A testing company runs slosh and endurance tests on vehicle fuel tanks in its own laboratories, and builds its own rigs. It needs a six-axis Stewart platform test rig that shakes, tilts and turns a water-filled tank as a car would, so that leaks, noise and level readings can be studied indoors. About ten a year are built and sent to different sites. Local technicians set them up and repair them, with ordinary tools and a hoist.

The usual specimen is an 80-litre car tank, about 970 × 550 × 260 mm, with its own heat shield and filler pipe. It may not be drilled. Its fill level must be changeable while it stays fixed in the rig. Other specimens will follow on the company's existing fixtures. The floor is flat concrete that may be drilled, and is often wet. If the power fails, the loaded table must stay where it is.

| Target or limit | Value |
|---|---|
| Payload on the table | 300 kg |
| Surge and sway from mid-position | ±300 mm |
| Heave, in all | 400 mm |
| Roll and pitch / yaw | ±15° / ±25° |
| Speed in any straight direction | 0.5 m/s |
| Acceleration, sine | 5 m/s² |
| Table top above floor, parked | at most 1.6 m |
| Floor area, parked, cables apart | 3.0 × 2.5 m |
| Mass with empty tank | at most 750 kg |
| Largest part when taken down | fits a pallet 1.6 m square |
| Fixture threads in the table | M12 on a 100 mm grid |
| Air in the tank | 30 mbar, never above 50 mbar |
| Supply | 380 V three-phase, 9 kW |

## Design

**What one leg has to bear**

1. *Design loads.* Above the legs move 300 kg of payload, about 190 kg of table, joints and cage, and half the mass of six 35 kg legs, together some 600 kg. At mid-stroke the legs stand at 60°, so each bears 600 × 9.81 / (6 × 0.87) = 1.1 kN. I estimate 2.25 kN in the worst corner of the travel, 3.6 kN at the peak of a 5 m/s² sine and 2.1 kN as its root mean square. These are to be confirmed from motor currents. I design for 2.5 kN continuous and 5 kN peak.

**Getting the travel under a 1.6 m table**

2. *Leaning legs.* Upright legs would put the table at 177 + 1,332 + 171 = 1,680 mm, which is too high, and would hardly resist surge. So the lower pins stand 970 mm out, in pairs 152 mm apart. The upper pins stand 615 mm out, 100 mm apart, turned by 60°. The legs then lean at 55.5° when parked and the table top is at 1,446 mm.

3. *A stroke of 400 mm.* The pins are 1,327 to 1,727 mm apart. The height between them runs from 1,092 to 1,554 mm, so heave is 462 mm. At mid-height the longest leg allows 350 mm of surge.

**Force, speed and holding without power**

4. *Ball screw and servo motor.* Hydraulic cylinders would need a power pack and holding valves at every site. A screw needs electricity alone. The 1.5 kW motor gives 4.9 N m, and a 10 mm lead turns that into 4.9 × 2π × 0.9 / 0.010 = 2.77 kN. I take off a tenth because the motor sits in a tube. At 3,000 rpm the leg makes 500 mm/s. A 5 mm lead would halve the speed, and a 20 mm lead would leave 1.25 kN, below the 2.1 kN needed. The drives limit the peak to 5 kN. The motor's spring brake holds 7.8 × 2π / 0.010 = 4.9 kN.

5. *Motor in line.* A motor beside the barrel, with a belt, would shorten the leg. The table height doesn't need that, and a belt would have to be tensioned and replaced. In line, the thrust must pass round the motor, so a 140 mm aluminium tube carries it. An open-ended slot lets the sockets and some heat out.

6. *Keeping two shafts in line.* Motor, motor plate, coupling housing and rear cap centre on each other at 95, 60 and 68 mm, in H6 bores. Their play adds up to 0.054 mm at the limits, and the coupling bears 0.06. The bores' own run-out comes on top, and with everything at its limit the sum would be 0.09. Inspecting the bores doesn't prevent that, so on every leg the coupling housing, and then the motor plate, must be centred on the screw with a dial gauge before their screws are tightened. Two opposed 7303 bearings in the rear cap take the screw's thrust.

**Running out of stroke**

7. *Room for a stop.* Between the cap spigots the barrel has 664 − 22 − 20 = 622 mm. The buffers take 46 and 18 mm, and the striker ring, nut flange, piston and lock ring take 134. That leaves 424 mm: the stroke and 12 mm at each end. Magnetic switches trip 2 mm past the stroke. If the brake fails too, cellular polyurethane rings catch the piston. I estimate 11 kN of push at the rear and 8 kN of pull at the front, still to be drop-tested. These become the worst loads for the joints.

**Joints that swing far enough**

8. *Hooke joints.* At 300 mm of surge a leg leans atan(732 / 1,328) = 29° about its lower swivel. Ordinary rod ends tilt about 15°. Each joint therefore has a swivel shaft in two 30206 taper roller bearings and a hardened 25 mm pin in a sealed needle bearing. At 11 kN the shaft's 30 mm journal sees 11,000 × 77 / 2,656 = 320 MPa, so it is quenched and tempered 42CrMo4. That yields at about 650 MPa, but the shoulder beside the journal has no radius in the model yet. It needs one, and its fatigue must be worked out with that notch.

9. *Sloping upper joints.* With level swivels the leg would stand at 87° to its upper housing when parked. Wedges of 25° open this to 108°, so the leg can swing inward.

10. *Free rod twist.* Two Hooke joints and a slide leave one freedom short, so the rod turns in its barrel, 44° at most. The nut turns with it: 44 / 360 × 10 = 1.2 mm of error, which the controller corrects.

**A base that travels on a pallet**

11. *Three corners.* A one-piece frame would be about 2.4 m wide. I split the triangle at mid-side, with four M16 bolts a joint, so a corner section is 1,430 × 1,040 mm. The pins stand over the foot plates, so the leg loads go almost straight to the floor and the 160 × 70 × 3 mm box beams mainly tie the corners together.

**Table and tank**

12. *Aluminium table.* The plate, 1,410 × 25.4 mm, weighs 107 kg. In steel it would weigh 311 kg, break the mass limit and load every leg. The wedges' outer screws stand 30 and 70 mm to either side of the middle. At 112 mm, near the wedge's corners, they would cost four holes of the M12 grid, and dowels 10 mm further in would cost two more. As placed, every screw and dowel keeps 30 mm from the grid's holes.

13. *A cage for the tank.* Two steel straps pull the tank up against seven foam pads, squeezed from 20 to 14 mm. They press with 7 × 70 × 40 × 0.14 = 2.7 kN, and nothing is drilled. The cage is 40 mm square tube, held on the table's grid by five clamps.

14. *Level and pressure.* The filler pipe falls all the way to the tank, and a self-sealing coupling drains it. The regulator is set to 30 mbar, the gauge stops the pump at 40, and a relief valve opens at 45. If it opened only at 50, a fault could pass that limit. The valve must let out the pump's 40 l/min below 50 mbar. Air leaves it at √(2 × 4,500 / 1.2) = 87 m/s, so it needs 667,000 / (0.6 × 87,000) = 13 mm², or 0.5 mm of lift on its 8 mm seat. The 5 mbar to spare give that lift if the spring is already pressed in by 0.5 × 45 / 5 = 4.5 mm.

**Cables**

Each leg has a power, an encoder and a switch cable. The seven cables of a corner, its earth wire among them, lie in one loose 26 mm wrap. Drives and controller stand in a separate cabinet.

**Making ten a year**

No piece earns a mould or a die.
- Base and cage: laser-cut plate and sawn tube in S235, welded, then painted. The corner seats are drilled after welding.
- Joint housings, joint plates and wedges: milled 6061. Bearing seats are bored.
- Caps, covers, motor plate, coupling housing and piston: turned 6061, with holes on the mill.
- Shafts, forks, pins and rods: turned steel. Pins are case hardened and ground, rods ground and chromed.
- Barrel: stock size 80 cylinder profile, so the bore between the caps comes finished.
- Table: plasma cut from aluminium plate and drilled in a jig.
- Bought: motors, screws, bearings, couplings, seals and air fittings.

**Assembly and service**

1. Set the corner sections on their mats and bolt them together.
2. Build the twelve joints. Screw the lower pairs to the base.
3. Build the legs, pin them to the lower joints and lean them on trestles. Pin on the upper joints.
4. Screw the wedges to the table upside down. Hang it from a hoist and bring up one pair of legs after the other.
5. Strap the tank into the cage, clamp the cage on, and connect filler and air.
6. Wire the rig. With the tank still empty, try brakes, switches and stop.

For service, the table hangs from the hoist before any pin is drawn. A leg then comes off with hex keys and circlip pliers; opening it also takes hook and pin spanners. The ball nut is greased through a port in the barrel with the rig parked.

**Check against the brief**

| Target | Verdict |
|---|---|
| Payload 300 kg | To be tested; estimated 2.25 kN of 2.5 continuous |
| Surge, sway ±300 mm | Met: ±350 mm or more |
| Heave 400 mm | Met: 462 mm |
| Roll, pitch, yaw | Met: the legs stay between 1,395 and 1,703 mm at ±15° roll or pitch, and even at ±30° yaw, inside their 1,327 to 1,727 mm |
| 0.5 m/s | Met: in a straight move no leg runs faster than the table, and each can make 500 mm/s |
| 5 m/s² | To be tested; estimated 3.6 kN of 5 |
| Table height, at most 1.6 m | Met: 1,446 mm |
| Floor area 3.0 × 2.5 m | Met: 2,560 × 2,220 mm |
| Mass | To be weighed; specified at 570 kg, 650 kg when the pieces are summed |
| Largest part, 1.6 m pallet | Met: 1,430 mm |
| M12 grid | Met: no hole is left out, as the wedge screws and dowels stand clear of the grid |
| Tank air | To be tested: the relief valve opens at 45 mbar, above the gauge's 40, and must pass the pump's 40 l/min below 50 mbar |
| Supply | To be tested: the 220 V drives run between phase and neutral of the 380 V supply, so each site needs a neutral, which the buyer has yet to confirm; 9 kW is the motors' rated output, so with losses the controller must cap the draw, still to be measured |
| Table stays put without power | To be tested; brake 4.9 kN against an estimated 2.25 |
| Wet floor | Open: cables and cabinet plugs lie on it; the plugs must be raised or specified watertight |
| Endurance | Not shown: the brief gives no hours; once the buyer names them, the life of screws, bearings and joints must be worked out |

Weak spots: the rig may not run loaded while it stands loose, because a foot would lift at full sway and 5 m/s². The site must first set six M16 anchors. The Hooke joints have no stops of their own and rely on the legs' strokes. Their angles at every mix of strokes, buffers squeezed, must be worked out before release.

design.py (build123d, millimetres) builds the pieces and their assembly, and ends with product, the parts list, where each made piece names the folder of its shop programs. Part 1 of 4:

FILE: design.py
"""Six-axis Stewart platform for slosh tests on vehicle fuel tanks: six in-line servo cylinders between twelve Hooke joints."""
import math
from functools import cache

from build123d import *


# ---------------------------------------------------------------- standard parts
PITCH = {5: 0.8, 6: 1, 8: 1.25, 10: 1.5, 12: 1.75, 16: 2}
CORE = {5: 4.2, 6: 5, 8: 6.8, 10: 8.5, 12: 10.2}  # tap drills
CLEAR = {5: 5.5, 6: 6.6, 8: 9, 10: 11, 12: 13.5, 16: 18}
CBORE = {5: (9.525, 5.5), 6: (11, 6.5), 8: (15, 8.5), 10: (17, 10.5)}  # diameter, depth
CAP_HEAD = {5: (8.5, 4), 6: (10, 5), 8: (13, 6), 10: (16, 8), 12: (18, 10)}  # ISO 4762: diameter, key
HEXAGON = {6: (10, 4, 5.2), 12: (18, 7.5, 10.8), 16: (24, 10, 14.8)}  # ISO 4017, ISO 4032: across flats, head, nut
DOWEL_D, DOWEL_L, DOWEL_DEEP, DOWEL_SLOT_W, DOWEL_FLOAT = 10, 20, 10, 10.05, 1
DOWEL_SEAT = DOWEL_D - 0.02  # reamed under size where a dowel is pressed
LEAD_IN = 0.5
SLIP_PLAY = 0.1
PILOT_PLAY = 0.01  # the middle of an h6 band, in an H6 bore
MIN, MAX = (Align.CENTER, Align.CENTER, Align.MIN), (Align.CENTER, Align.CENTER, Align.MAX)

# ---------------------------------------------------------------- base (r: out along a corner's bisector, s: across it)
CORNERS = (210, 330, 90)
SIDES = (270, 30, 150)
MAT_T, MAT_R, MAT_W = 3, (880, 1365), 390
FOOT_T, FOOT_R, FOOT_W, FOOT_NOSE_W = 19.05, (915, 1315), 460, 300
# The rig stands loose, as it leaves the works. With 300 kg a foot would lift at full sway and 5 m/s2, so the site sets six M16 floor anchors before any loaded run
ANCHOR_SLOT_W, ANCHOR_SLOT_L, ANCHOR_S = 20, 58, 84
ANCHOR_R = FOOT_R[1] - ANCHOR_SLOT_L + ANCHOR_SLOT_W
EARTH_R = 950
EARTH_HOLE = (EARTH_R - FOOT_R[0], 0)
BEAM_W, BEAM_H, BEAM_WALL, BEAM_CORNER, BEAM_AXIS = 160, 70, 3, 6, 690
BEAM_END_R, BEAM_MITRE = 1220, 30
FLANGE_W, FLANGE_H, FLANGE_T, FLANGE_Z, FLANGE_VENT = 270, 124, 15.88, 68, 30
FLANGE_HOLES = [(x, y) for x in (-112, 112) for y in (-38, 38)]
END_W, END_T = 370, 9.53
LUG_L, LUG_T, LUG_HOLE, LUG_HOLE_AT, LUG_BEVEL = 80, 15.88, 40, 40, 20
SEAT_R, SEAT_W, SEAT_T = (1010, 1205), 390, 15.88
BEAM_Z = MAT_T + FOOT_T
SEAT_Z = BEAM_Z + BEAM_H
BEAM_L = (BEAM_END_R - BEAM_AXIS * math.sin(math.radians(BEAM_MITRE))) / math.cos(math.radians(BEAM_MITRE)) - FLANGE_T

# ---------------------------------------------------------------- Hooke joints (z: from the pin into the housing, y: toward its greased side)
HOUSING_Z = 65
LOWER = dict(length=170, width=110, base=50, top=50, bevel=25, span=76, screw=10, screw_x=41, tap=20, plate=(65, 235), plate_w=370, bolt=12, bolt_x=165, bolt_z=(90, 150, 210), dowel_z=120)
UPPER = dict(length=105, width=88, base=45, top=43, bevel=16, span=50, screw=8, screw_x=33, tap=18, plate=(58, 168), plate_w=260, bolt=10, bolt_x=113, bolt_z=(74, 138), dowel_z=106)
HOUSING_SCREW_IN = 36  # from each end
HOUSING_EDGE = 2
JOINT_PLATE_T, CHANNEL, CHANNEL_PLAY = 19, 2, 0.2
TAPER_BORE, TAPER_OD, TAPER_T, TAPER_B, TAPER_CW = 30, 62, 17.25, 16, 14  # 30206
TAPER_N, TAPER_ANGLE, TAPER_LEAN, TAPER_APEX, TAPER_S = 16, 13.856, 11.927, -100.123, 111.295  # its rollers and their cone
SEAL_D, SEAL_W, SEAL_GAP = 40, 7, 2  # DIN 3760 lip seal
HOUSING_BORE, REAR_SEAT = 50, 20
FRONT_JOURNAL, REAR_JOURNAL = TAPER_BORE + 0.02, TAPER_BORE + 0.01  # m5; k5, light enough for the lock nut to draw the rear cone up to its setting
TAPER_SEAT = TAPER_OD - 0.04  # P7, for an aluminium housing
FRONT_SEAT = SEAL_W + SEAL_GAP + TAPER_T
SWIVEL_NUT_D, SWIVEL_NUT_H, SWIVEL_PITCH = 45, 10, 1.5
EYE_R, EYE_W, SHANK_D, SHANK_END, EYE_FLAT_END = 30, 30, 50, 62, 48
NEEDLE_OD, NEEDLE_L, NEEDLE_D, NEEDLE_N, NEEDLE_WALL = 32, 24, 2.5, 26, 1  # HK2524-2RS
NEEDLE_CAGE_L, NEEDLE_SEAL_W, NEEDLE_SHOULDER_D = 15.5, 2, 28
NEEDLE_SEAT = NEEDLE_OD - 0.04  # R7
THRUST_ID, THRUST_OD, THRUST_T, THRUST_SUNK = 26, 44, 1.5, 1
COVER_D, COVER_T, COVER_SPIGOT, COVER_ROOM, COVER_ROOM_DEEP, COVER_PCD, COVER_SCREW = 85, 20, 3, 54, 14, 73, 5
COVER_HOLES = [(COVER_PCD / 2 * math.cos(math.radians(a)), COVER_PCD / 2 * math.sin(math.radians(a))) for a in range(45, 360, 90)]
COVER_TAP = 14
NIPPLE_D, NIPPLE_PITCH, NIPPLE_TAP = 8, 1, 9
DUST_CAP_D, DUST_CAP_H = 16, 12
FUNNEL_D, FUNNEL_L, FUNNEL_TAP = 6, 6, 8  # DIN 3405 grease nipple
FORK_D, FORK_W, FORK_R, FORK_SLOT, FORK_SLOT_Z, FORK_SLOT_R = 76, 62, 28, 31.3, 42, 8.5
FORK_CONE, FORK_NECK_D, FORK_REACH = (50, 67), 42, 92
FORK_FLARE, FORK_FLARE_L = 1.5, 6  # leads the eye and its washers into the slot
STUD_D, STUD_PITCH, STUD_L, STUD_LAND_D, STUD_LAND_L = 33, 1.5, 40, 30, 14  # a plain land behind the shoulder takes the set screw
PIN_D, PIN_HEAD_D, PIN_HEAD_T, PIN_L, PIN_GROOVE_D, PIN_GROOVE_W, PIN_PLAY = 25, 32, 5, 66, 23.9, 1.3, 0.01
PIN_GROOVE_Z, PIN_ROOT = FORK_W + 0.2, 0.6
PIN_FEED_D, PIN_FEED_Z, PIN_DUCT_L = 2, 8.8 - FORK_W / 2, 29  # grease comes out between needles and seal, off the raceway
# No thread of a leg has to end at a set angle; each is drawn up with thread lock, and holds many times the ball screw's 8.8 N m.
# Foot: the stud passes through the lid, a set screw on its flat clocks it, and a slotted nut clamps it at 150 N m.
# Rod end: the fork is drawn onto the rod's face at 150 N m, and a set screw bears on its land wherever that stops.
# Piston: it is turned on the rod until the ball nut's nipple will face its port, and a lock ring jams it at 120 N m
LOCK_D, LOCK_SCREW_IN, LOCK_FLAT_W, LOCK_FLAT_DEEP = 8, 8, 9.525, 1.5
LID_SCREW_L, ROD_SCREW_L, FORK_NUT_D, FORK_NUT_H = 16, 8, 52, 10
PIN_FLAT, PIN_LOCK_X, PIN_LOCK_ANGLE, PIN_SCREW_L = 11.5, 24, 45, 16  # a set screw in each cheek bears on a flat of the pin and presses it into its bore

# ---------------------------------------------------------------- platform
LOWER_PIN_R, UPPER_PIN_R, UPPER_PIN_Z, WEDGE_ANGLE = 970, 615, 1275, 25
LOWER_PIN_Z = SEAT_Z + SEAT_T + JOINT_PLATE_T + LOWER["base"]
PLATE_D, PLATE_T, PLATE_Z, GRID, GRID_R = 1410, 25.4, 1421, 100, 650
PLATE_TOP = PLATE_Z + PLATE_T
PAD_R, PAD_W, PAD_T, WEDGE_R, WEDGE_W, WEDGE_TAP = (440, 622), 270, 16, 590, 260, 18
PAD_HOLES = [(607, s) for s in (-70, -30, 30, 70)] + [(456, s) for s in (-112, 112)]  # these and the dowels keep 30 from the grid's holes at all three wedges
PAD_DOWELS = [(565, s) for s in (-70, 70)]

# ---------------------------------------------------------------- cylinder (z: along the leg from the lower pin, -y: its underside)
STROKE = (-5, 395)
TUBE_BORE, TUBE_REGISTER = 114, 6
TUBE_OD, TUBE_ID, TUBE_Z, TUBE_L, TUBE_PCD, TUBE_SPIGOT, TUBE_TAP = 140, 116, 120, 215, 126, 4, 19
TUBE_HOLES = [(TUBE_PCD / 2 * math.cos(math.radians(a)), TUBE_PCD / 2 * math.sin(math.radians(a))) for a in range(0, 360, 60)]
TUBE_FLATS, TUBE_PILOT_D, TUBE_PILOT_L = 137, 135, 3.5
WINDOW_W, WINDOW_Z, WINDOW_R = 60, 170, 12
LID_T, LID_PLAY, LID_BOSS_D, LID_RECESS_D, LID_RECESS = 12, 0.2, 57, 70, 3
LID_BOSS = TUBE_Z - LID_T - FORK_REACH
MOUNT_T, MOUNT_RIM, MOUNT_Z = 15, 3, TUBE_Z + TUBE_L
MOUNT_HOLES = [(TUBE_PCD / 2 * math.cos(math.radians(a + b)), TUBE_PCD / 2 * math.sin(math.radians(a + b))) for a in (0, 90, 180) for b in (-20, 20)]
MOTOR_W, MOTOR_L, MOTOR_FLANGE, MOTOR_SPIGOT, MOTOR_PCD, MOTOR_SHAFT, MOTOR_SHAFT_L = 100, 198, 10, 95, 115, 24, 45  # the usual 100 square servo flange
MOTOR_CORNER_D, MOTOR_ROOM, MOTOR_POCKET = 130, 1, 18
MOTOR_Z = MOUNT_Z
MOTOR_HOLES = [(MOTOR_PCD / 2 * math.cos(math.radians(a)), MOTOR_PCD / 2 * math.sin(math.radians(a))) for a in range(45, 360, 90)]
SOCKET_D, SOCKET_TOP, SOCKET_GRIP = 23, 82, 10  # M23 x 1; the plugs' coupling rings stand outside the tube
POWER_PLUG, ENCODER_PLUG = dict(z=262, out=50, cable=11), dict(z=208, out=28, cable=8)
PLUG_D, PLUG_TAIL = 26, 36
HUB_D, HUB_L, JAW_GAP, HUB_IN, HUB_SCREW_L = 40, 25, 16, 10, 8  # size 19 jaw coupling
MOTOR_KEY, SCREW_KEY = (8, 20, 4, 3.3, 7), (5, 20, 3, 2.3, 5)  # DIN 6885: width, length, depth in shaft and hub, height
JAW_Z = MOTOR_Z + MOTOR_SHAFT_L
NECK_Z, NECK_L, NECK_FLANGE, NECK_D, NECK_BORE, NECK_SPIGOT, NECK_TAP = MOUNT_Z + MOUNT_T, 96, 14, (104, 84), 50, 60, 15
NECK_HOLES = [(40, 0), (0, 40), (-40, 0), (0, -40)]
SCALLOP_AT, SCALLOP_R = 41, 27
CAP_W, CAP_CORNER, CAP_STOCK = 92, 6, 128
TIE_HOLES = [(x, y) for x in (-36, 36) for y in (-36, 36)]  # ISO 15552, size 80
REAR_Z, REAR_T, REAR_BOSS_D, REAR_BOSS, REAR_SPIGOT, REAR_BORE = NECK_Z + NECK_L, 26, 68, 4, 22, 28
RETAINER_D, RETAINER_PITCH, RETAINER_T, RETAINER_BORE, RETAINER_HOLES = 56, 1.5, 12, 40, [(-24, 0), (24, 0)]
ANGULAR_BORE, ANGULAR_OD, ANGULAR_W = 17, 47, 14  # 7303, which needs a shoulder of 22.6
BEARING_Z = REAR_Z + RETAINER_T
SCREW_Z = BEARING_Z + 2 * ANGULAR_W
SCREW_D, SCREW_LEAD, SCREW_L, SCREW_END_D, SCREW_THREAD_L, SCREW_TIP_D, SCREW_TIP_L = 25, 10, 590, 15, 15, 15, 24
SCREW_NUT_D, SCREW_NUT_H = 28, 10
SPACER_D, SPACER_L = 26, 18  # brings the lock nut out of the rear cap, where a hook spanner takes it
NUT_D, NUT_L, NUT_FLANGE_D, NUT_FLANGE_T, NUT_FLAT, NUT_PCD = 40, 85, 62, 12, 48, 51  # DIN 69051
NUT_HOLES = [(NUT_PCD / 2 * math.cos(math.radians(a)), NUT_PCD / 2 * math.sin(math.radians(a))) for a in (0, 45, 135, 180, 225, 315)]
NUT_FEED_ANGLE = 22.5  # the grease hole in its flange
BARREL_Z, BARREL_L, BARREL_W, BARREL_CORNER, BARREL_BORE, BARREL_TAP = REAR_Z + REAR_T, 664, 90, 8, 80, 24  # size 80 cylinder profile, sold with its bore drawn to H11
FLUTE_W, FLUTE_DEEP, SLOT_AT, SLOT_MOUTH, SLOT_W, SLOT_LIP, SLOT_DEEP = 24, 1, 22, 5.2, 6.5, 1.5, 6  # the usual T-slot for cylinder switches
PORT_D, PORT_PITCH, PORT_IN, BARREL_LEAD_IN = 10, 1, 43, 1
GREASE_PORT_IN = 101.5  # faces the ball nut's nipple when the rig is parked
PORT_PLUG_L, PORT_PLUG_IN = 8, 3.5  # DIN 906; it ends short of the bore
BREATHER_IN = 3.5  # so does the breather, on its sealing ring
REGISTER_D, REGISTER_L, REGISTER_RAMP = 81, 25, 3  # bored true for the caps and their O-rings
SPIGOT_D = REGISTER_D - 0.15
O_RING, O_GROOVE_D, O_GROOVE_W, O_GROOVE_IN = (77, 2.5), 77, 3.3, 6
FRONT_Z, FRONT_T, FRONT_SPIGOT, NOSE_D, NOSE_L = BARREL_Z + BARREL_L, 28, 20, 80, 18
BUSH_OD, BUSH_L, WIPER_OD, WIPER_L, WIPER_LIP, FRONT_LIP, NOSE_DUCT_D = 50, 50, 55, 7, 3, 7, 3
# Cellular polyurethane of 650 kg/m3, which gives by closing its cells. A loaded leg that overruns unbraked at 500 mm/s brings 39 J, and at the rear
# 2.25 kN falls through gap and squeeze as well: 125 J, taken in 26 of 48 mm at about 11 kN, the ring swelling to 76 in the bore of 80. In front, 39 J take 11 of 20 mm
BUFFER_SUNK, REAR_BUFFER, FRONT_BUFFER = 2, (34, 70, 48), (50, 70, 20)  # bore, outside, length
STRIKER_D, STRIKER_BORE, STRIKER_T, STRIKER_RIM = 74, 30, 10, 1.5
PISTON_D, PISTON_L, PISTON_TAP, PISTON_THREAD_L = 79, 102, 17, 25  # leaves 12 to each buffer; a stop from 500 mm/s takes 10
PISTON_PIN_D, PISTON_PIN_Z = 8, 68
LOCK_RING_D, LOCK_RING_T, LOCK_RING_PIN_D = 74, 10, 6
BAND_L, BAND_ID, BAND_OD, BAND_Z = 15, 76.7, 79.7, (39, 83)
MAGNET_ID, MAGNET_OD, MAGNET_T = 68, 76, 35  # one pole all round its outside, so that a switch trips once as it passes
ROD_D, ROD_BORE, ROD_L, ROD_THREAD, ROD_PITCH, ROD_THREAD_L = 45, 31, 584, 40, 1.5, 40
ROD_PLAY = 0.08  # half of it is taken up by the chrome
ROD_FLATS, ROD_FLATS_L = 41, 16  # for a spanner
GUIDE_D, GUIDE_L = 30.6, 20
SWITCH_L, SWITCH_BEYOND = 30, MAGNET_T / 2 + 3  # trips 2 past the stroke, and stays so until 39 past, beyond where a braked leg comes to rest

# ---------------------------------------------------------------- tank cage (u along it, v across it, from its near corner on the plate)
CAGE_TURN, CAGE_CENTRE = 60, (590, 390)
CAGE_L, CAGE_W, CAGE_H, SQUARE, SQUARE_WALL, SQUARE_CORNER = 1110, 880, 450, 40, 2, 4
POST_U, ROOF_U = (20, 370, 810, 1090), (20, 200, 530, 810, 1090)
HANGERS = [(240, 290), (850, 480), (60, 470), (570, 135), (570, 460)]  # the first two carry the straps, the others steady the tank
HANGER_PAD_W, HANGER_PAD_T = 70, 19.05
CUSHION_W, CUSHION_T, CUSHION_FITTED, CUSHION_SPAN = 40, 20, 14, 300  # squeezed 30%, 2.7 kN in all
OUTRIGGER_L, SPUR_L, MAST_H, BRACE_ANGLE = 450, 205, 750, 37
TIE_SQUARE, TIE_Z, SENSOR_V = 20, 329, -265
SHELF_L, SHELF_W, SHELF_Z, SHELF_HOLES = 95, 110, 324, [(-25, 20), (25, 20)]
HEAD_PLATE_W, HEAD_PLATE_H, HEAD_PLATE_AT, HEAD_PLATE_LEAN, FILLER_UP, FILLER_PCD = 80, 105, (-422, 778), 10, 14, 76
FILLER_HOLES = [(FILLER_PCD / 2 * math.cos(math.radians(a)), FILLER_UP + FILLER_PCD / 2 * math.sin(math.radians(a))) for a in (45, 135, 315)]  # the pipe leaves at the fourth corner
COLLAR_D, COLLAR_PITCH, COLLAR_L, COLLAR_BORE, FILLER_EAR_D, FILLER_EAR_T = 52, 3, 20, 42, 14, 5  # the neck's threaded collar stands through the plate
FILLER_SEAL, FILLER_SEAL_FITTED = (COLLAR_BORE, COLLAR_D - 1, 2), 1.6
REGULATOR_Z, REGULATOR_SCREWS, ACCESS_D = 630, (-14, 14), 11
BRACKET_T, FITTING_TAP = 4.76, 18
CAGE_EARTH_V, CLIP_Z, CLIP_SLOPE = -60, 85, 30
CLAMP_L, CLAMP_W, CLAMP_T, CLAMP_SLOT, HEEL_W = 140, 45, 19.05, (75, 100), 25  # at 25 N m on the bolts: 130 MPa, and 9 kN of friction against 2.6
CLAMPS = [((290, 90), 90, 80), ((990, 90), 90, 80), ((90, 690), 0, 80), ((990, 390), 180, 98), ((990, 790), 270, 80)]  # grid hole, way to the heel, nose to bolt
TANK_TOP, TANK_SEAM, TANK_CORNER, TANK_EDGE, TANK_WALL = 332, 282, 110, 40, 5
TANK_LOBES = [(10, 700, 110, 650, 234), (480, 975, 100, 620, 76)]  # u from, to, v from, to, underside
SHIELD_GAP, SHIELD_T, SHIELD_END = 1, 1, 600
SHIELD_CLIP_D, SHIELD_CLIP_V, SHIELD_CLIP_Z = 30, (228, 492), 134
SHIELD_SIDE_CLIP, SHIELD_BEAD_W, SHIELD_BEAD_H = (252, 250), 14, 2  # its angle round the lower lobe's corner, and its height
SHIELD_BEADS = [[(205, 158), (180, 172), (150, 192)], [(215, 158), (222, 198), (290, 208)]]
SPOUT_AT, SPOUT_D, SPOUT_BORE, SPOUT_END = (260, 250), 24, 19, 1025
DRAIN_AT, DRAIN_BOSS_D, DRAIN_BOSS_L, DRAIN_BORE = (985, 490, 93), 26, 55, 10
VENT_AT, VENT_H, SENDER_AT, SENDER_H = (900, 260), 36, (700, 420), 28
VALVE_D, VALVE_PITCH, VALVE_L = 14, 1.5, 10  # the thread of the relief valve and of the drain
STRAP_W, STRAP_T, STRAP_R, STRAP_EAR, STRAP_HOLE, STRAP_BOLT, STRAP_BOLT_L = 35, 2.66, 38, 42, 24, 12, 50
STRAP_BLOCK_T, PAD_Z = 9.53, TANK_TOP + CUSHION_FITTED
STRAP_EAR_Z = PAD_Z - STRAP_T
STRAP_BAR_L, STRAP_BAR_W, STRAP_BAR_SLOT = 635, 50, (284, 297)
STRAPS = [dict(u=HANGERS[0][0], lobe=TANK_LOBES[0], over=SHIELD_GAP + SHIELD_T), dict(u=HANGERS[1][0] - 5, lobe=TANK_LOBES[1], over=0)]
HANGER_L = CAGE_H - PAD_Z - HANGER_PAD_T
MAST_U, MAST_V = CAGE_L - SQUARE / 2, SQUARE / 2 - OUTRIGGER_L


# ================================================================ sketch and hole helpers
def corners(outside, inside=None):
    """The half section of a turned piece as (r, z). Both lists rise in z; a corner is (diameter, z) or (diameter, z, chamfer)."""
    ring = [*outside, *reversed(inside or [(0, outside[0][1]), (0, outside[-1][1])])]
    spots, points = [Vector(c[0] / 2, c[1]) for c in ring], []
    for k, (corner, spot) in enumerate(zip(ring, spots)):
        near = (spots[k - 1], spots[(k + 1) % len(ring)])
        points += [spot + (n - spot).normalized() * corner[2] for n in near] if len(corner) > 2 else [spot]
    return [(p.X, p.Y) for p in points]


def half_section(outside, inside=None):
    with BuildSketch(Plane.XZ) as sketch:
        Polygon(*corners(outside, inside), align=None)
    return sketch.sketch


def band(inner, outer, z, width):
    """The section of a ring or a groove."""
    return half_section([(outer, z), (outer, z + width)], [(inner, z), (inner, z + width)])


def tapped(size, depth, pitch=None):
    """Blind threads at the current locations, drilled three pitches deeper."""
    Cylinder(size / 2, depth, align=MAX, mode=Mode.SUBTRACT)
    Cylinder((size - pitch if pitch else CORE[size]) / 2, depth + 3 * (pitch or PITCH[size]), align=MAX, mode=Mode.SUBTRACT)


def sunk(size):
    CounterBoreHole(CLEAR[size] / 2, CBORE[size][0] / 2, CBORE[size][1])


def dowel_hole(diameter, depth):
    Cylinder(diameter / 2, depth, align=MAX, mode=Mode.SUBTRACT)
    Cylinder(DOWEL_D / 2 - 0.1, depth + 2, align=MAX, mode=Mode.SUBTRACT)


def dowel_slot(place):
    """Takes the second dowel of a pair, so that their distance is free."""
    with BuildSketch(place) as sketch:
        SlotCenterToCenter(DOWEL_FLOAT, DOWEL_SLOT_W)
    return sketch.sketch


def facing(origin, normal, across=None):
    return Plane(origin, x_dir=across, z_dir=normal).location


def radial(z, radius):
    return facing((0, radius, z), (0, 1, 0))


def under(z, radius):
    return facing((0, -radius, z), (0, -1, 0))


def square_tube(side=SQUARE):
    with BuildSketch() as sketch:
        RectangleRounded(side, side, SQUARE_CORNER)
        RectangleRounded(side - 2 * SQUARE_WALL, side - 2 * SQUARE_WALL, SQUARE_CORNER - SQUARE_WALL, mode=Mode.SUBTRACT)
    return sketch.sketch


def cap_square(z):
    with BuildSketch(Plane.XY.offset(z)) as sketch:
        RectangleRounded(CAP_W, CAP_W, CAP_CORNER)
    return sketch.sketch


FLIP = Rot(180, 0, 0)


# ================================================================ base
def make_floor_mat():
    with BuildPart() as mat:
        Box(MAT_R[1] - MAT_R[0], MAT_W, MAT_T, align=(Align.MIN, Align.CENTER, Align.MIN))
        with Locations(*[(ANCHOR_R - MAT_R[0], s) for s in (-ANCHOR_S, ANCHOR_S)]):
            Hole(ANCHOR_SLOT_W / 2)  # for the anchors
    return mat.part


def make_foot_plate():
    length = FOOT_R[1] - FOOT_R[0]
    shoulder = length - (FOOT_W - FOOT_NOSE_W) / 2 / math.tan(math.radians(BEAM_MITRE))
    with BuildPart() as plate:
        with BuildSketch():
            Polygon((0, -FOOT_W / 2), (shoulder, -FOOT_W / 2), (length, -FOOT_NOSE_W / 2), (length, FOOT_NOSE_W / 2), (shoulder, FOOT_W / 2), (0, FOOT_W / 2), align=None)
            with Locations((length, -ANCHOR_S), (length, ANCHOR_S)):
                SlotOverall(2 * ANCHOR_SLOT_L, ANCHOR_SLOT_W, mode=Mode.SUBTRACT)
        extrude(amount=FOOT_T)
        with Locations(EARTH_HOLE):
            Hole(3)  # for the earth screw; its spot is masked from paint
    return plate.part


def make_half_beam():
    with BuildPart() as beam:
        with BuildSketch(Plane.YZ):
            RectangleRounded(BEAM_W, BEAM_H, BEAM_CORNER)
            RectangleRounded(BEAM_W - 2 * BEAM_WALL, BEAM_H - 2 * BEAM_WALL, BEAM_CORNER - BEAM_WALL, mode=Mode.SUBTRACT)
        extrude(amount=BEAM_L + BEAM_W)
        split(bisect_by=Plane((BEAM_L, 0, 0), z_dir=Vector(1, 0, 0).rotate(Axis.Z, -BEAM_MITRE)), keep=Keep.BOTTOM)
    return beam.part


def make_splice_flange():
    with BuildPart() as flange:
        with BuildSketch():
            RectangleRounded(FLANGE_W, FLANGE_H, 3)
            Circle(FLANGE_VENT / 2, mode=Mode.SUBTRACT)  # vents the beam
            with Locations(*FLANGE_HOLES):
                Circle(CLEAR[16] / 2, mode=Mode.SUBTRACT)
        extrude(amount=FLANGE_T)
    return flange.part


def make_end_plate():
    with BuildPart() as plate:
        Box(END_W, BEAM_H, END_T, align=MIN)
    return plate.part


def make_lifting_lug():
    with BuildPart() as lug:
        with BuildSketch() as flat:
            Rectangle(LUG_L, BEAM_H, align=Align.MIN)
            chamfer(flat.vertices().group_by(Axis.X)[-1].sort_by(Axis.Y)[-1], LUG_BEVEL)
            with Locations((LUG_HOLE_AT, BEAM_H / 2)):
                Circle(LUG_HOLE / 2, mode=Mode.SUBTRACT)
        extrude(amount=LUG_T)
    return lug.part


def plate_bolts(joint):
    """Places on a joint plate: x across the pair, y along the swivels from the pins."""
    return [(x, z) for x in (-joint["bolt_x"], joint["bolt_x"]) for z in joint["bolt_z"]]


def plate_dowels(joint):
    return [(x, joint["dowel_z"]) for x in (-joint["bolt_x"], joint["bolt_x"])]


def housing_screws(joint):
    return [(x, z) for x in (-joint["screw_x"], joint["screw_x"]) for z in (HOUSING_Z + HOUSING_SCREW_IN, HOUSING_Z + joint["length"] - HOUSING_SCREW_IN)]


def plate_screws(joint):
    return [(side * joint["span"] + x, z) for side in (1, -1) for x, z in housing_screws(joint)]


def make_corner_seat():
    with BuildPart() as seat:
        with Locations((0, SEAT_R[0] - LOWER_PIN_R)):
            Box(SEAT_W, SEAT_R[1] - SEAT_R[0], SEAT_T, align=(Align.CENTER, Align.MIN, Align.MAX))
        with Locations(*plate_bolts(LOWER)):
            Hole(LOWER["bolt"] / 2)
        with Locations(*plate_dowels(LOWER)):
            Hole(DOWEL_SEAT / 2)
    return seat.part


# ================================================================ Hooke joints
def joint_plate(joint):
    """Carries two housings, each in a shallow register."""
    start, end = joint["plate"]
    with BuildPart() as plate:
        with Locations((0, start)):
            Box(joint["plate_w"], end - start, JOINT_PLATE_T + CHANNEL, align=(Align.CENTER, Align.MIN, Align.MIN))
        with Locations((-joint["span"], start, JOINT_PLATE_T), (joint["span"], start, JOINT_PLATE_T)):
            Box(joint["width"] + CHANNEL_PLAY, end - start, CHANNEL, align=(Align.CENTER, Align.MIN, Align.MIN), mode=Mode.SUBTRACT)
        with Locations(*plate_bolts(joint)):
            Hole(CLEAR[joint["bolt"]] / 2)
        with Locations(plate_dowels(joint)[0]):
            Hole(DOWEL_D / 2)
        extrude(dowel_slot(Pos(plate_dowels(joint)[1])), amount=JOINT_PLATE_T + CHANNEL, mode=Mode.SUBTRACT)
        with Locations(*[Pos(at) * FLIP for at in plate_screws(joint)]):
            sunk(joint["screw"])
    return plate.part


def make_lower_joint_plate():
    return joint_plate(LOWER)


def make_upper_joint_plate():
    return joint_plate(UPPER)


def housing_outline(joint):
    with BuildSketch() as sketch:
        with Locations((0, -joint["base"])):
            Rectangle(joint["width"], joint["base"] + joint["top"], align=(Align.CENTER, Align.MIN))
        chamfer(sketch.vertices().group_by(Axis.Y)[-1], joint["bevel"])
    return sketch.sketch


def housing(joint):
    """Two taper roller bearings sit back to back against the middle shoulder."""
    length = joint["length"]
    bore = [(TAPER_SEAT + 2, 0), (TAPER_SEAT, 1), (TAPER_SEAT, FRONT_SEAT), (HOUSING_BORE, FRONT_SEAT), (HOUSING_BORE, length - REAR_SEAT),
            (TAPER_SEAT, length - REAR_SEAT), (TAPER_SEAT, length - 1), (TAPER_SEAT + 2, length)]
    with BuildPart() as block:
        extrude(housing_outline(joint), amount=length)
        chamfer(block.edges().filter_by(Plane.XY).filter_by(lambda edge: edge.center().Y > 1 - joint["base"]), HOUSING_EDGE)
        revolve(half_section(bore), Axis.Z, mode=Mode.SUBTRACT)
        with Locations(*[(x, y, length) for x, y in COVER_HOLES]):
            tapped(COVER_SCREW, COVER_TAP)
        with Locations(*[facing((x, -joint["base"], z - HOUSING_Z), (0, -1, 0)) for x, z in housing_screws(joint)]):
            tapped(joint["screw"], joint["tap"])
        with Locations(facing((0, joint["top"], length / 2), (0, 1, 0))):
            tapped(NIPPLE_D, NIPPLE_TAP, NIPPLE_PITCH)
            Cylinder((NIPPLE_D - NIPPLE_PITCH) / 2, joint["top"], align=MAX, mode=Mode.SUBTRACT)
    return block.part


def make_lower_housing():
    return housing(LOWER)


def make_upper_housing():
    return housing(UPPER)


CONE_Z = HOUSING_Z + SEAL_W + SEAL_GAP


def nut_z(joint):
    return HOUSING_Z + joint["length"] - REAR_SEAT + TAPER_T


def shaft_steps(joint):
    ball_end = math.sqrt(EYE_R**2 - SHANK_D**2 / 4)
    journal = [(FRONT_JOURNAL, CONE_Z), (FRONT_JOURNAL, CONE_Z + TAPER_B), (REAR_JOURNAL, CONE_Z + TAPER_B + 1), (REAR_JOURNAL, nut_z(joint) - 1)]
    return [(SHANK_D, ball_end), (SHANK_D, SHANK_END, 1), (SEAL_D, SHANK_END), (SEAL_D, CONE_Z, 1), *journal, (TAPER_BORE, nut_z(joint)), (TAPER_BORE, nut_z(joint) + SWIVEL_NUT_H + 2, 1.2)]


def shaft_relief(joint):
    """Run-out of the lock nut's thread: diameter, from, width."""
    return TAPER_BORE - 2.3, nut_z(joint) - 2, 3


def swivel_shaft(joint):
    relief_d, relief_z, relief_w = shaft_relief(joint)
    with BuildPart() as shaft:
        Sphere(EYE_R)
        revolve(half_section(shaft_steps(joint)), Axis.Z)
        revolve(band(relief_d, SEAL_D, relief_z, relief_w), Axis.Z, mode=Mode.SUBTRACT)
        with Locations(*[facing((side * EYE_W / 2, 0, 0), (side, 0, 0), (0, 0, 1)) for side in (1, -1)]):
            Box(2 * EYE_FLAT_END, 2 * EYE_R, EYE_R, align=MIN, mode=Mode.SUBTRACT)
            Cylinder(THRUST_OD / 2, THRUST_SUNK, align=MAX, mode=Mode.SUBTRACT)
        with Locations(facing((EYE_W / 2, 0, 0), (1, 0, 0), (0, 0, 1))):
            Cylinder(NEEDLE_SHOULDER_D / 2, EYE_W, align=MAX, mode=Mode.SUBTRACT)
            Cylinder(NEEDLE_SEAT / 2, (EYE_W + NEEDLE_L) / 2, align=MAX, mode=Mode.SUBTRACT)
        chamfer(shaft.edges().filter_by(GeomType.CIRCLE).filter_by(lambda e: abs(e.radius - NEEDLE_SEAT / 2) < 0.01).sort_by(Axis.X)[-1], LEAD_IN)
    return shaft.part


def make_lower_swivel_shaft():
    return swivel_shaft(LOWER)


def make_upper_swivel_shaft():
    return swivel_shaft(UPPER)


COVER = ([(TAPER_OD - LID_PLAY, -COVER_SPIGOT, LEAD_IN), (TAPER_OD - LID_PLAY, 0), (COVER_D, 0, LEAD_IN), (COVER_D, COVER_T, 1)],
         [(COVER_ROOM, -COVER_SPIGOT, LEAD_IN), (COVER_ROOM, COVER_ROOM_DEEP), (0, COVER_ROOM_DEEP), (0, COVER_T)])


def make_housing_cover():
    with BuildPart() as cover:
        revolve(half_section(*COVER), Axis.Z)
        with Locations(*[(x, y, COVER_T) for x, y in COVER_HOLES]):
            sunk(COVER_SCREW)
        with Locations((0, 0, COVER_T)), PolarLocations(COVER_PCD / 2, len(COVER_HOLES), 45):
            Box(COVER_D - COVER_PCD, *CBORE[COVER_SCREW], align=(Align.MIN, Align.CENTER, Align.MAX), mode=Mode.SUBTRACT)  # the counterbores open through the rim
    return cover.part


FORK = [(FORK_D, -FORK_R), (FORK_D, FORK_CONE[0]), (FORK_NECK_D, FORK_CONE[1]), (FORK_NECK_D, FORK_REACH, LEAD_IN), (STUD_D, FORK_REACH), (STUD_D, FORK_REACH + STUD_L, 1.2)]
FORK_LAND = (STUD_LAND_D, FORK_REACH, STUD_LAND_L)
FORK_FLAT = radial(FORK_REACH + LOCK_SCREW_IN, STUD_LAND_D / 2 - LOCK_FLAT_DEEP)
PIN_LOCKS = [Pos(x, 0, 0) * Rot(PIN_LOCK_ANGLE, 0, 0) * under(0, FORK_R) for x in (-PIN_LOCK_X, PIN_LOCK_X)]  # on the cheeks' round ends


def make_fork():
    """The same fork ends the leg at the foot and on the rod."""
    with BuildPart() as fork:
        revolve(half_section(FORK), Axis.Z)
        revolve(band(FORK_LAND[0], FORK_NECK_D, *FORK_LAND[1:]), Axis.Z, mode=Mode.SUBTRACT)
        with BuildSketch(Plane.YZ):
            with Locations((0, FORK_REACH)):
                SlotCenterToCenter(2 * FORK_REACH, 2 * FORK_R, rotation=90)
        extrude(amount=FORK_W / 2, both=True, mode=Mode.INTERSECT)
        with BuildSketch(Plane.XZ):
            RectangleRounded(FORK_SLOT, 2 * FORK_SLOT_Z, FORK_SLOT_R)
            Polygon((-FORK_SLOT / 2 - FORK_FLARE, -FORK_R), (FORK_SLOT / 2 + FORK_FLARE, -FORK_R), (FORK_SLOT / 2, FORK_FLARE_L - FORK_R), (-FORK_SLOT / 2, FORK_FLARE_L - FORK_R), align=None)
        extrude(amount=FORK_R, both=True, mode=Mode.SUBTRACT)
        with Locations(*[facing((side * FORK_W / 2, 0, 0), (side, 0, 0)) for side in (1, -1)]):
            CounterSinkHole(PIN_D / 2, PIN_D / 2 + LEAD_IN, FORK_W / 2, 90)
        with Locations(FORK_FLAT.position):
            Box(STUD_D, STUD_D, LOCK_FLAT_W, align=(Align.CENTER, Align.MIN, Align.CENTER), mode=Mode.SUBTRACT)
        with Locations(*PIN_LOCKS):
            Cylinder(LOCK_D / 2, FORK_R, align=MAX, mode=Mode.SUBTRACT)
    return fork.part


PIN = [(PIN_D - PIN_PLAY, -PIN_L, 0.8), (PIN_D - PIN_PLAY, 0), (PIN_HEAD_D, 0), (PIN_HEAD_D, PIN_HEAD_T, 1.5)]
PIN_GROOVE = (PIN_GROOVE_D, -PIN_GROOVE_Z - PIN_GROOVE_W, PIN_GROOVE_W)
PIN_FLATS = [(0, -PIN_FLAT, x - FORK_W / 2) for x in (-PIN_LOCK_X, PIN_LOCK_X)]


def make_joint_pin():
    with BuildPart() as pin:
        revolve(half_section(PIN), Axis.Z)
        fillet(pin.edges().filter_by(GeomType.CIRCLE).filter_by_position(Axis.Z, 0, 0).sort_by(SortBy.RADIUS)[0], PIN_ROOT)
        revolve(band(PIN_GROOVE[0], PIN_HEAD_D, *PIN_GROOVE[1:]), Axis.Z, mode=Mode.SUBTRACT)
        with Locations((0, 0, PIN_HEAD_T)):
            tapped(FUNNEL_D, FUNNEL_TAP)
            Cylinder(CORE[FUNNEL_D] / 2, PIN_DUCT_L, align=MAX, mode=Mode.SUBTRACT)
        with Locations(radial(PIN_FEED_Z, 0)):
            Cylinder(PIN_FEED_D / 2, PIN_D, align=MIN, mode=Mode.SUBTRACT)
        with Locations(*PIN_FLATS):
            Box(PIN_D, PIN_D, LOCK_FLAT_W, align=(Align.CENTER, Align.MAX, Align.CENTER), mode=Mode.SUBTRACT)
    return pin.part


def make_taper_outer_ring():
    slope = math.tan(math.radians(TAPER_ANGLE))
    with BuildPart() as ring:
        Cylinder(TAPER_OD / 2, TAPER_CW, align=MIN)
        fillet(ring.edges().filter_by(GeomType.CIRCLE).sort_by(Axis.Z)[0], 1)
        Cone(0.04 - TAPER_APEX * slope, 0.04 + (TAPER_CW - TAPER_APEX) * slope, TAPER_CW, align=MIN, mode=Mode.SUBTRACT)
    return ring.part


def make_taper_inner_ring():
    half = math.radians(TAPER_ANGLE - TAPER_LEAN)
    slope, long = math.tan(math.radians(TAPER_LEAN) - half), 0.68 * TAPER_B
    low, high = TAPER_T - 0.87 * TAPER_B, TAPER_T - 0.19 * TAPER_B
    d_low, d_high = (2 * (z - TAPER_APEX) * slope + 0.1 for z in (low, high))
    race = [(d_low + 1.8, TAPER_T - TAPER_B), (d_low + 1.8, low), (d_low, low), (d_high, high), (d_high + 5.2, high), (d_high + 5.2, TAPER_T)]
    with BuildPart() as ring:
        with Locations(*[Rot(0, 0, 360 * k / TAPER_N) * Pos(0, 0, TAPER_APEX) * Rot(0, TAPER_LEAN, 0) * Pos(0, 0, TAPER_S) for k in range(TAPER_N)]):
            Cone((TAPER_S - long / 2) * math.tan(half), (TAPER_S + long / 2) * math.tan(half), long)
        revolve(half_section(race, [(TAPER_BORE, TAPER_T - TAPER_B), (TAPER_BORE, TAPER_T, 1)]), Axis.Z)
    return ring.part


def make_needle_cup():
    with BuildPart() as cup:  # with a lip seal at each end
        Cylinder(NEEDLE_OD / 2, NEEDLE_L)
        chamfer(cup.edges().filter_by(GeomType.CIRCLE), 0.6)
        Cylinder(NEEDLE_OD / 2 - NEEDLE_WALL, NEEDLE_L - 2 * NEEDLE_SEAL_W, mode=Mode.SUBTRACT)
        Cylinder(PIN_D / 2 + 0.05, NEEDLE_L, mode=Mode.SUBTRACT)
    return cup.part


def make_needles():
    middle, room = (PIN_D + NEEDLE_D) / 2, NEEDLE_CAGE_L
    with BuildPart() as needles:
        Cylinder(middle + 0.25 * NEEDLE_D, room - 0.2)
        Cylinder(middle - 0.2 * NEEDLE_D, room, mode=Mode.SUBTRACT)
        with PolarLocations(middle, NEEDLE_N):
            Cylinder(NEEDLE_D / 2 - 0.01, room - 0.4 * NEEDLE_D - 0.6)
    return needles.part


def make_lip_seal(shaft, outer, width):
    rim = [(outer - 1, 0), (outer, 0.5), (outer, width - 0.5), (outer - 1, width)]
    lip = [(shaft + 2, 0), (shaft, 0.7 * width), (shaft + 1.5, width - 0.5), (shaft + 3.5, width - 0.5), (shaft + 3.5, 2), (outer - 3.5, 2), (outer - 3.5, width)]
    with BuildPart() as seal:
        revolve(half_section(rim, lip), Axis.Z)
    return seal.part


def make_wiper():
    """Its scraping lip stands out of the seat, toward +z."""
    rod, tip = ROD_D - ROD_PLAY, WIPER_L + WIPER_LIP
    with BuildPart() as wiper:
        revolve(half_section([(WIPER_OD, 0, LEAD_IN), (WIPER_OD, WIPER_L), (rod + 5, WIPER_L), (rod + 1, tip)], [(rod + 3, 0), (rod + 3, WIPER_L - 2), (rod, tip - 0.5), (rod, tip)]), Axis.Z)
    return wiper.part


def make_ring(inner, outer, height, edge=0):
    with BuildPart() as ring:
        revolve(band(inner, outer, 0, height), Axis.Z)
        if edge:
            chamfer(ring.edges().filter_by(GeomType.CIRCLE), edge)
    return ring.part


def make_lock_nut(size, outer, height):
    with BuildPart() as nut:
        revolve(half_section([(outer, 0, 2), (outer, height, 0.5)], [(size, 0), (size, height)]), Axis.Z)
        with PolarLocations(outer / 2, 4):
            Box(4, 5, height, align=MIN, mode=Mode.SUBTRACT)
    return nut.part


def make_circlip(groove, thickness, width, lug):
    inner = groove / 2
    with BuildPart() as ring:
        with BuildSketch():
            with Locations((0, 0.2 * width)):
                Circle(inner + 0.8 * width)
            Rectangle(3 * lug, inner + lug, align=(Align.CENTER, Align.MAX))
            Circle(inner + lug, mode=Mode.INTERSECT)
            Circle(inner, mode=Mode.SUBTRACT)
            Rectangle(lug, inner + 2 * lug, align=(Align.CENTER, Align.MAX), mode=Mode.SUBTRACT)
            with Locations((-lug, -inner - 0.3 * lug), (lug, -inner - 0.3 * lug)):
                Circle(0.2 * lug, mode=Mode.SUBTRACT)
        extrude(amount=thickness)
    return ring.part


def make_grease_nipple():
    with BuildPart() as nipple:
        revolve(half_section([(NIPPLE_D, -5.5, 0.6), (NIPPLE_D, 3), (4.9, 3), (4.9, 5.8), (6.5, 6.8), (6.5, 7.9), (3.2, 10.5)]), Axis.Z)
        with BuildSketch():
            RegularPolygon(4.5, 6, major_radius=False, rotation=30)
        extrude(amount=3)
    return nipple.part


def make_dust_cap():
    with BuildPart() as cap:  # its throat snaps under the nipple's head
        revolve(half_section([(DUST_CAP_D, 0), (DUST_CAP_D, 5, 1), (11, 5), (11, DUST_CAP_H, 2)], [(11, 0), (11, 3.1), (5.5, 3.1), (5.5, 5.8), (6.6, 6.7), (6.6, 10.6), (0, 10.6), (0, DUST_CAP_H)]), Axis.Z)
    return cap.part


def make_funnel_nipple():
    with BuildPart() as nipple:
        revolve(half_section([(FUNNEL_D, -FUNNEL_L, 0.6), (FUNNEL_D, 0)]), Axis.Z)
        with BuildSketch():
            RegularPolygon(3.5, 6, major_radius=False)
        extrude(amount=3)
        with Locations((0, 0, 3)):
            Cone(1, 2.8, 1.5, align=MAX, mode=Mode.SUBTRACT)
    return nipple.part


# ================================================================ cylinder
LID_SEAT = LID_T + TUBE_SPIGOT - LID_RECESS  # of the fork's nut
LID = ([(LID_BOSS_D, -LID_BOSS, LEAD_IN), (LID_BOSS_D, 0), (TUBE_OD, 0, 1), (TUBE_OD, LID_T, 1), (TUBE_ID - LID_PLAY, LID_T), (TUBE_ID - LID_PLAY, LID_T + TUBE_SPIGOT, LEAD_IN)],
       [(STUD_D + LID_PLAY, -LID_BOSS, LEAD_IN), (STUD_D + LID_PLAY, LID_SEAT, LEAD_IN), (LID_RECESS_D, LID_SEAT), (LID_RECESS_D, LID_T + TUBE_SPIGOT, LEAD_IN)])
LID_LOCK = radial(LOCK_SCREW_IN - LID_BOSS, LID_BOSS_D / 2)


def make_foot_lid():
    with BuildPart() as lid:
        revolve(half_section(*LID), Axis.Z)
        with Locations(*TUBE_HOLES):
            Hole(CLEAR[6] / 2)
        with Locations(LID_LOCK):
            Cylinder(LOCK_D / 2, LID_BOSS_D / 2, align=MAX, mode=Mode.SUBTRACT)
    return lid.part


TUBE = ([(TUBE_OD, 0, 1), (TUBE_OD, TUBE_L - TUBE_PILOT_L, LEAD_IN), (TUBE_PILOT_D, TUBE_L - TUBE_PILOT_L), (TUBE_PILOT_D, TUBE_L, LEAD_IN)],
        [(TUBE_ID, 0, LEAD_IN), (TUBE_ID, TUBE_REGISTER), (TUBE_BORE, TUBE_REGISTER), (TUBE_BORE, TUBE_L, LEAD_IN)])


def motor_flange(z, grow=0):
    with BuildSketch(Plane.XY.offset(z)) as sketch:
        Rectangle(MOTOR_W + 2 * grow, MOTOR_W + 2 * grow)
        Circle(MOTOR_CORNER_D / 2 + grow, mode=Mode.INTERSECT)
        fillet(sketch.vertices(), 9 + grow)
    return sketch.sketch


def make_motor_tube():
    """Carries the leg's thrust round the motor."""
    with BuildPart() as tube:
        revolve(half_section(*TUBE), Axis.Z)
        Box(TUBE_FLATS, 2 * TUBE_OD, TUBE_L, align=MIN, mode=Mode.INTERSECT)
        extrude(motor_flange(TUBE_L, MOTOR_ROOM), amount=-MOTOR_POCKET, mode=Mode.SUBTRACT)
        with Locations(*[Pos(x, y, TUBE_L) for x, y in MOUNT_HOLES], *[Pos(at) * FLIP for at in TUBE_HOLES]):
            tapped(6, TUBE_TAP)
        with BuildSketch(Plane.XZ):
            with Locations((0, TUBE_L)):
                RectangleRounded(WINDOW_W, 2 * (MOUNT_Z - WINDOW_Z), WINDOW_R)  # open at the top, to pass the motor's sockets and let its heat out
        extrude(amount=TUBE_OD, mode=Mode.SUBTRACT)
    return tube.part


MOUNT = ([(TUBE_OD, -MOUNT_RIM, LEAD_IN), (TUBE_OD, MOUNT_T, LEAD_IN)],
         [(TUBE_PILOT_D + LID_PLAY, -MOUNT_RIM, LEAD_IN), (TUBE_PILOT_D + LID_PLAY, 0), (MOTOR_SPIGOT, 0, LEAD_IN), (MOTOR_SPIGOT, TUBE_SPIGOT), (NECK_SPIGOT, TUBE_SPIGOT), (NECK_SPIGOT, MOUNT_T, LEAD_IN)])


def make_motor_plate():
    with BuildPart() as plate:
        revolve(half_section(*MOUNT), Axis.Z)
        with Locations(*[(x, y, MOUNT_T) for x, y in MOUNT_HOLES]):
            sunk(6)
        with Locations(*[Pos(x, y, TUBE_SPIGOT) * FLIP for x, y in NECK_HOLES]):
            sunk(6)
        with Locations(*MOTOR_HOLES):
            Hole(3)
    return plate.part


NECK_BODY = NECK_L - NECK_FLANGE

NECK = ([(NECK_SPIGOT - PILOT_PLAY, -TUBE_SPIGOT, LEAD_IN), (NECK_SPIGOT - PILOT_PLAY, 0), (NECK_D[0], 0), (NECK_D[1], NECK_BODY), (CAP_STOCK, NECK_BODY), (CAP_STOCK, NECK_L)],
        [(NECK_BORE, -TUBE_SPIGOT, LEAD_IN), (NECK_BORE, NECK_L - REAR_BOSS - 1), (REAR_BOSS_D, NECK_L - REAR_BOSS - 1), (REAR_BOSS_D, NECK_L, LEAD_IN)])
SCALLOPS = [(x * SCALLOP_AT, y * SCALLOP_AT) for x in (-1, 1) for y in (-1, 1)]


def make_coupling_housing():
    with BuildPart() as neck:
        extrude(cap_square(NECK_BODY), amount=NECK_FLANGE)
        with Locations((0, 0, NECK_BODY)):
            Cylinder(CAP_STOCK / 2, NECK_L, align=MAX)
        revolve(half_section(*NECK), Axis.Z, mode=Mode.INTERSECT)
        with Locations(*SCALLOPS):
            Cylinder(SCALLOP_R, NECK_BODY, align=MIN, mode=Mode.SUBTRACT)  # leave four ribs and free the screw heads
        with Locations(*TIE_HOLES):
            Hole(CLEAR[10] / 2)
        with Locations(*[Pos(at) * FLIP for at in NECK_HOLES]):
            tapped(6, NECK_TAP)
    return neck.part


REAR_TOP, REAR_LIP = REAR_T + REAR_SPIGOT, SCREW_Z - REAR_Z
REAR = ([(REAR_BOSS_D - PILOT_PLAY, -REAR_BOSS, LEAD_IN), (REAR_BOSS_D - PILOT_PLAY, 0), (CAP_STOCK, 0), (CAP_STOCK, REAR_T), (SPIGOT_D, REAR_T), (SPIGOT_D, REAR_TOP, 1)],
        [(RETAINER_D, -REAR_BOSS), (RETAINER_D, RETAINER_T + 1), (ANGULAR_OD, RETAINER_T + 1, LEAD_IN), (ANGULAR_OD, REAR_LIP), (RETAINER_BORE, REAR_LIP), (RETAINER_BORE, REAR_LIP + 2),
         (REAR_BORE, REAR_LIP + 2), (REAR_BORE, REAR_TOP - BUFFER_SUNK), (REAR_BUFFER[1] + 0.4, REAR_TOP - BUFFER_SUNK), (REAR_BUFFER[1] + 0.4, REAR_TOP)])
REAR_GROOVE = (O_GROOVE_D, REAR_T + O_GROOVE_IN, O_GROOVE_W)
REAR_RELIEF = (RETAINER_D + 0.5, RETAINER_T - 2, 3)


def make_rear_cap():
    """Holds the ball screw's fixed bearings."""
    with BuildPart() as cap:
        revolve(half_section(*REAR), Axis.Z)
        extrude(cap_square(-REAR_BOSS), amount=REAR_TOP + REAR_BOSS, mode=Mode.INTERSECT)
        revolve(band(REAR_GROOVE[0], CAP_W, *REAR_GROOVE[1:]), Axis.Z, mode=Mode.SUBTRACT)
        revolve(band(ANGULAR_OD, *REAR_RELIEF), Axis.Z, mode=Mode.SUBTRACT)
        with Locations(*TIE_HOLES):
            Hole(CLEAR[10] / 2)
    return cap.part


RETAINER = ([(RETAINER_D, 0, 1), (RETAINER_D, RETAINER_T, 1)], [(RETAINER_BORE, 0, LEAD_IN), (RETAINER_BORE, RETAINER_T)])
SPANNER_HOLE = 4


def make_bearing_retainer():  # fitted with thread lock
    with BuildPart() as ring:
        revolve(half_section(*RETAINER), Axis.Z)
        with Locations(*RETAINER_HOLES):
            Hole(SPANNER_HOLE / 2)
    return ring.part


SPACER = ([(SPACER_D, 0, LEAD_IN), (SPACER_D, SPACER_L, LEAD_IN)], [(ANGULAR_BORE + SLIP_PLAY, 0, LEAD_IN), (ANGULAR_BORE + SLIP_PLAY, SPACER_L, LEAD_IN)])


def make_screw_spacer():
    with BuildPart() as sleeve:
        revolve(half_section(*SPACER), Axis.Z)
    return sleeve.part


def barrel_profile():
    with BuildSketch() as profile:
        RectangleRounded(BARREL_W, BARREL_W, BARREL_CORNER)
        Circle(BARREL_BORE / 2, mode=Mode.SUBTRACT)
        with PolarLocations(BARREL_W / 2, 4):
            Rectangle(2 * FLUTE_DEEP, FLUTE_W, mode=Mode.SUBTRACT)
            with Locations((0, -SLOT_AT), (0, SLOT_AT)):  # T-slots for the switches
                Rectangle(2 * SLOT_LIP, SLOT_MOUTH, mode=Mode.SUBTRACT)
                with Locations((-SLOT_LIP, 0)):
                    Rectangle(SLOT_DEEP - SLOT_LIP, SLOT_W, align=(Align.MAX, Align.CENTER), mode=Mode.SUBTRACT)
    return profile.sketch


PORTS = [radial(z, BARREL_W / 2 - FLUTE_DEEP) for z in (PORT_IN, BARREL_L - PORT_IN)]
GREASE_PORT = under(GREASE_PORT_IN, BARREL_W / 2 - FLUTE_DEEP)
REGISTER = [(REGISTER_D + 2 * BARREL_LEAD_IN, 0), (REGISTER_D, BARREL_LEAD_IN), (REGISTER_D, REGISTER_L), (BARREL_BORE - 1, REGISTER_L + 2 * REGISTER_RAMP)]  # diameter, depth; the ramp leads the guide bands in


def make_barrel():
    with BuildPart() as barrel:
        extrude(barrel_profile(), amount=BARREL_L)
        for end in (REGISTER, [(d, BARREL_L - z) for d, z in reversed(REGISTER)]):
            revolve(half_section(end), Axis.Z, mode=Mode.SUBTRACT)
        with Locations(*[Pos(x, y, BARREL_L) for x, y in TIE_HOLES], *[Pos(at) * FLIP for at in TIE_HOLES]):
            tapped(10, BARREL_TAP)
        with Locations(*PORTS, GREASE_PORT):
            Cylinder(PORT_D / 2, BARREL_W / 4, align=MAX, mode=Mode.SUBTRACT)
    return barrel.part


FRONT_TOP = FRONT_T + NOSE_L
BUSH_TOP = FRONT_TOP - WIPER_L - FRONT_LIP
FRONT = ([(SPIGOT_D, -FRONT_SPIGOT, 1), (SPIGOT_D, 0), (CAP_STOCK, 0), (CAP_STOCK, FRONT_T), (NOSE_D, FRONT_T), (NOSE_D, FRONT_TOP, 1)],
         [(FRONT_BUFFER[1] + 0.4, -FRONT_SPIGOT), (FRONT_BUFFER[1] + 0.4, BUFFER_SUNK - FRONT_SPIGOT), (BUSH_OD, BUFFER_SUNK - FRONT_SPIGOT, 1), (BUSH_OD, BUSH_TOP), (ROD_D + 1, BUSH_TOP),
          (ROD_D + 1, FRONT_TOP - WIPER_L), (WIPER_OD, FRONT_TOP - WIPER_L), (WIPER_OD, FRONT_TOP, LEAD_IN)])
FRONT_GROOVE = (O_GROOVE_D, -O_GROOVE_IN - O_GROOVE_W, O_GROOVE_W)
NOSE_FEED = radial(BUSH_TOP + FRONT_LIP / 2, NOSE_D / 2)  # greases the rod between bush and wiper


def make_front_cap():
    with BuildPart() as cap:
        revolve(half_section(*FRONT), Axis.Z)
        extrude(cap_square(-FRONT_SPIGOT), amount=FRONT_SPIGOT + FRONT_TOP, mode=Mode.INTERSECT)
        revolve(band(FRONT_GROOVE[0], CAP_W, *FRONT_GROOVE[1:]), Axis.Z, mode=Mode.SUBTRACT)
        with Locations(*[(x, y, FRONT_T) for x, y in TIE_HOLES]):
            sunk(10)
        with Locations(NOSE_FEED):
            tapped(FUNNEL_D, FUNNEL_TAP)
            Cylinder(NOSE_DUCT_D / 2, NOSE_D / 2, align=MAX, mode=Mode.SUBTRACT)
    return cap.part


PISTON_THREAD_Z = PISTON_L - PISTON_THREAD_L
PISTON = ([(MAGNET_ID - SLIP_PLAY, 0, LEAD_IN), (MAGNET_ID - SLIP_PLAY, MAGNET_T), (PISTON_D, MAGNET_T, LEAD_IN), (PISTON_D, PISTON_L, 1)], [(NUT_D, 0, LEAD_IN), (NUT_D, PISTON_L)])  # one bore: the nut's seat, then the rod's thread
PISTON_GROOVES = [(BAND_ID, z - 0.1, BAND_L + 0.2) for z in BAND_Z]
PISTON_RELIEF = (ROD_THREAD + 0.5, PISTON_THREAD_Z - 3, 3)
PISTON_PINS = [side(PISTON_PIN_Z, PISTON_D / 2) for side in (radial, under)]  # for a pin spanner


def make_piston():
    with BuildPart() as piston:
        revolve(half_section(*PISTON), Axis.Z)
        for root, z, width in PISTON_GROOVES:
            revolve(band(root, BARREL_BORE, z, width), Axis.Z, mode=Mode.SUBTRACT)
        revolve(band(ROD_BORE, *PISTON_RELIEF), Axis.Z, mode=Mode.SUBTRACT)
        with Locations(*[Pos(at) * FLIP for at in NUT_HOLES]):
            tapped(6, PISTON_TAP)
        with Locations(*PISTON_PINS):
            Cylinder(PISTON_PIN_D / 2, PISTON_PIN_D, align=MAX, mode=Mode.SUBTRACT)
    return piston.part


LOCK_RING = ([(LOCK_RING_D, 0, LEAD_IN), (LOCK_RING_D, LOCK_RING_T, LEAD_IN)], [(ROD_THREAD, 0), (ROD_THREAD, LOCK_RING_T)])
LOCK_RING_PINS = [Rot(0, 0, angle) * radial(LOCK_RING_T / 2, LOCK_RING_D / 2) for angle in range(0, 360, 90)]  # for a pin spanner


def make_rod_lock_ring():  # jams the piston on the rod, and meets the front buffer with a flat face
    with BuildPart() as ring:
        revolve(half_section(*LOCK_RING), Axis.Z)
        with Locations(*LOCK_RING_PINS):
            Cylinder(LOCK_RING_PIN_D / 2, PISTON_PIN_D, align=MAX, mode=Mode.SUBTRACT)
    return ring.part


STRIKER = ([(STRIKER_D, -STRIKER_T, 1), (STRIKER_D, STRIKER_RIM, LEAD_IN)],
           [(STRIKER_BORE, -STRIKER_T, 1), (STRIKER_BORE, 0), (NUT_FLANGE_D + 0.4, 0), (NUT_FLANGE_D + 0.4, STRIKER_RIM, LEAD_IN)])


def make_striker_ring():  # lies over the ball nut's flange, sinks its screws and meets the rear buffer with a flat face
    with BuildPart() as ring:
        revolve(half_section(*STRIKER), Axis.Z)
        with Locations(*[Pos(x, y, -STRIKER_T) * FLIP for x, y in NUT_HOLES]):
            sunk(6)
    return ring.part


ROD_THREAD_END = ROD_L - STUD_L - 5
ROD = ([(ROD_THREAD, 0, 1.2), (ROD_THREAD, ROD_THREAD_L), (ROD_D - ROD_PLAY, ROD_THREAD_L), (ROD_D - ROD_PLAY, ROD_L, 1)],
       [(ROD_BORE, 0, 1), (ROD_BORE, ROD_THREAD_END), (STUD_D, ROD_THREAD_END), (STUD_D, ROD_L)])
ROD_RELIEF = (ROD_THREAD - 2.3, ROD_THREAD_L - 3, 3)
ROD_INNER_RELIEF = (STUD_D + 0.5, ROD_THREAD_END, 3)
ROD_LOCK = radial(ROD_L - LOCK_SCREW_IN, ROD_D / 2)


def make_rod():
    with BuildPart() as rod:
        revolve(half_section(*ROD), Axis.Z)
        revolve(band(ROD_RELIEF[0], ROD_D, *ROD_RELIEF[1:]), Axis.Z, mode=Mode.SUBTRACT)
        revolve(band(ROD_BORE, *ROD_INNER_RELIEF), Axis.Z, mode=Mode.SUBTRACT)
        with Locations(ROD_LOCK):
            Cylinder(LOCK_D / 2, ROD_D / 2, align=MAX, mode=Mode.SUBTRACT)
        with Locations((0, 0, ROD_L)), PolarLocations(ROD_FLATS / 2, 2):
            Box(ROD_D, ROD_D, ROD_FLATS_L, align=(Align.MIN, Align.CENTER, Align.MAX), mode=Mode.SUBTRACT)
    return rod.part
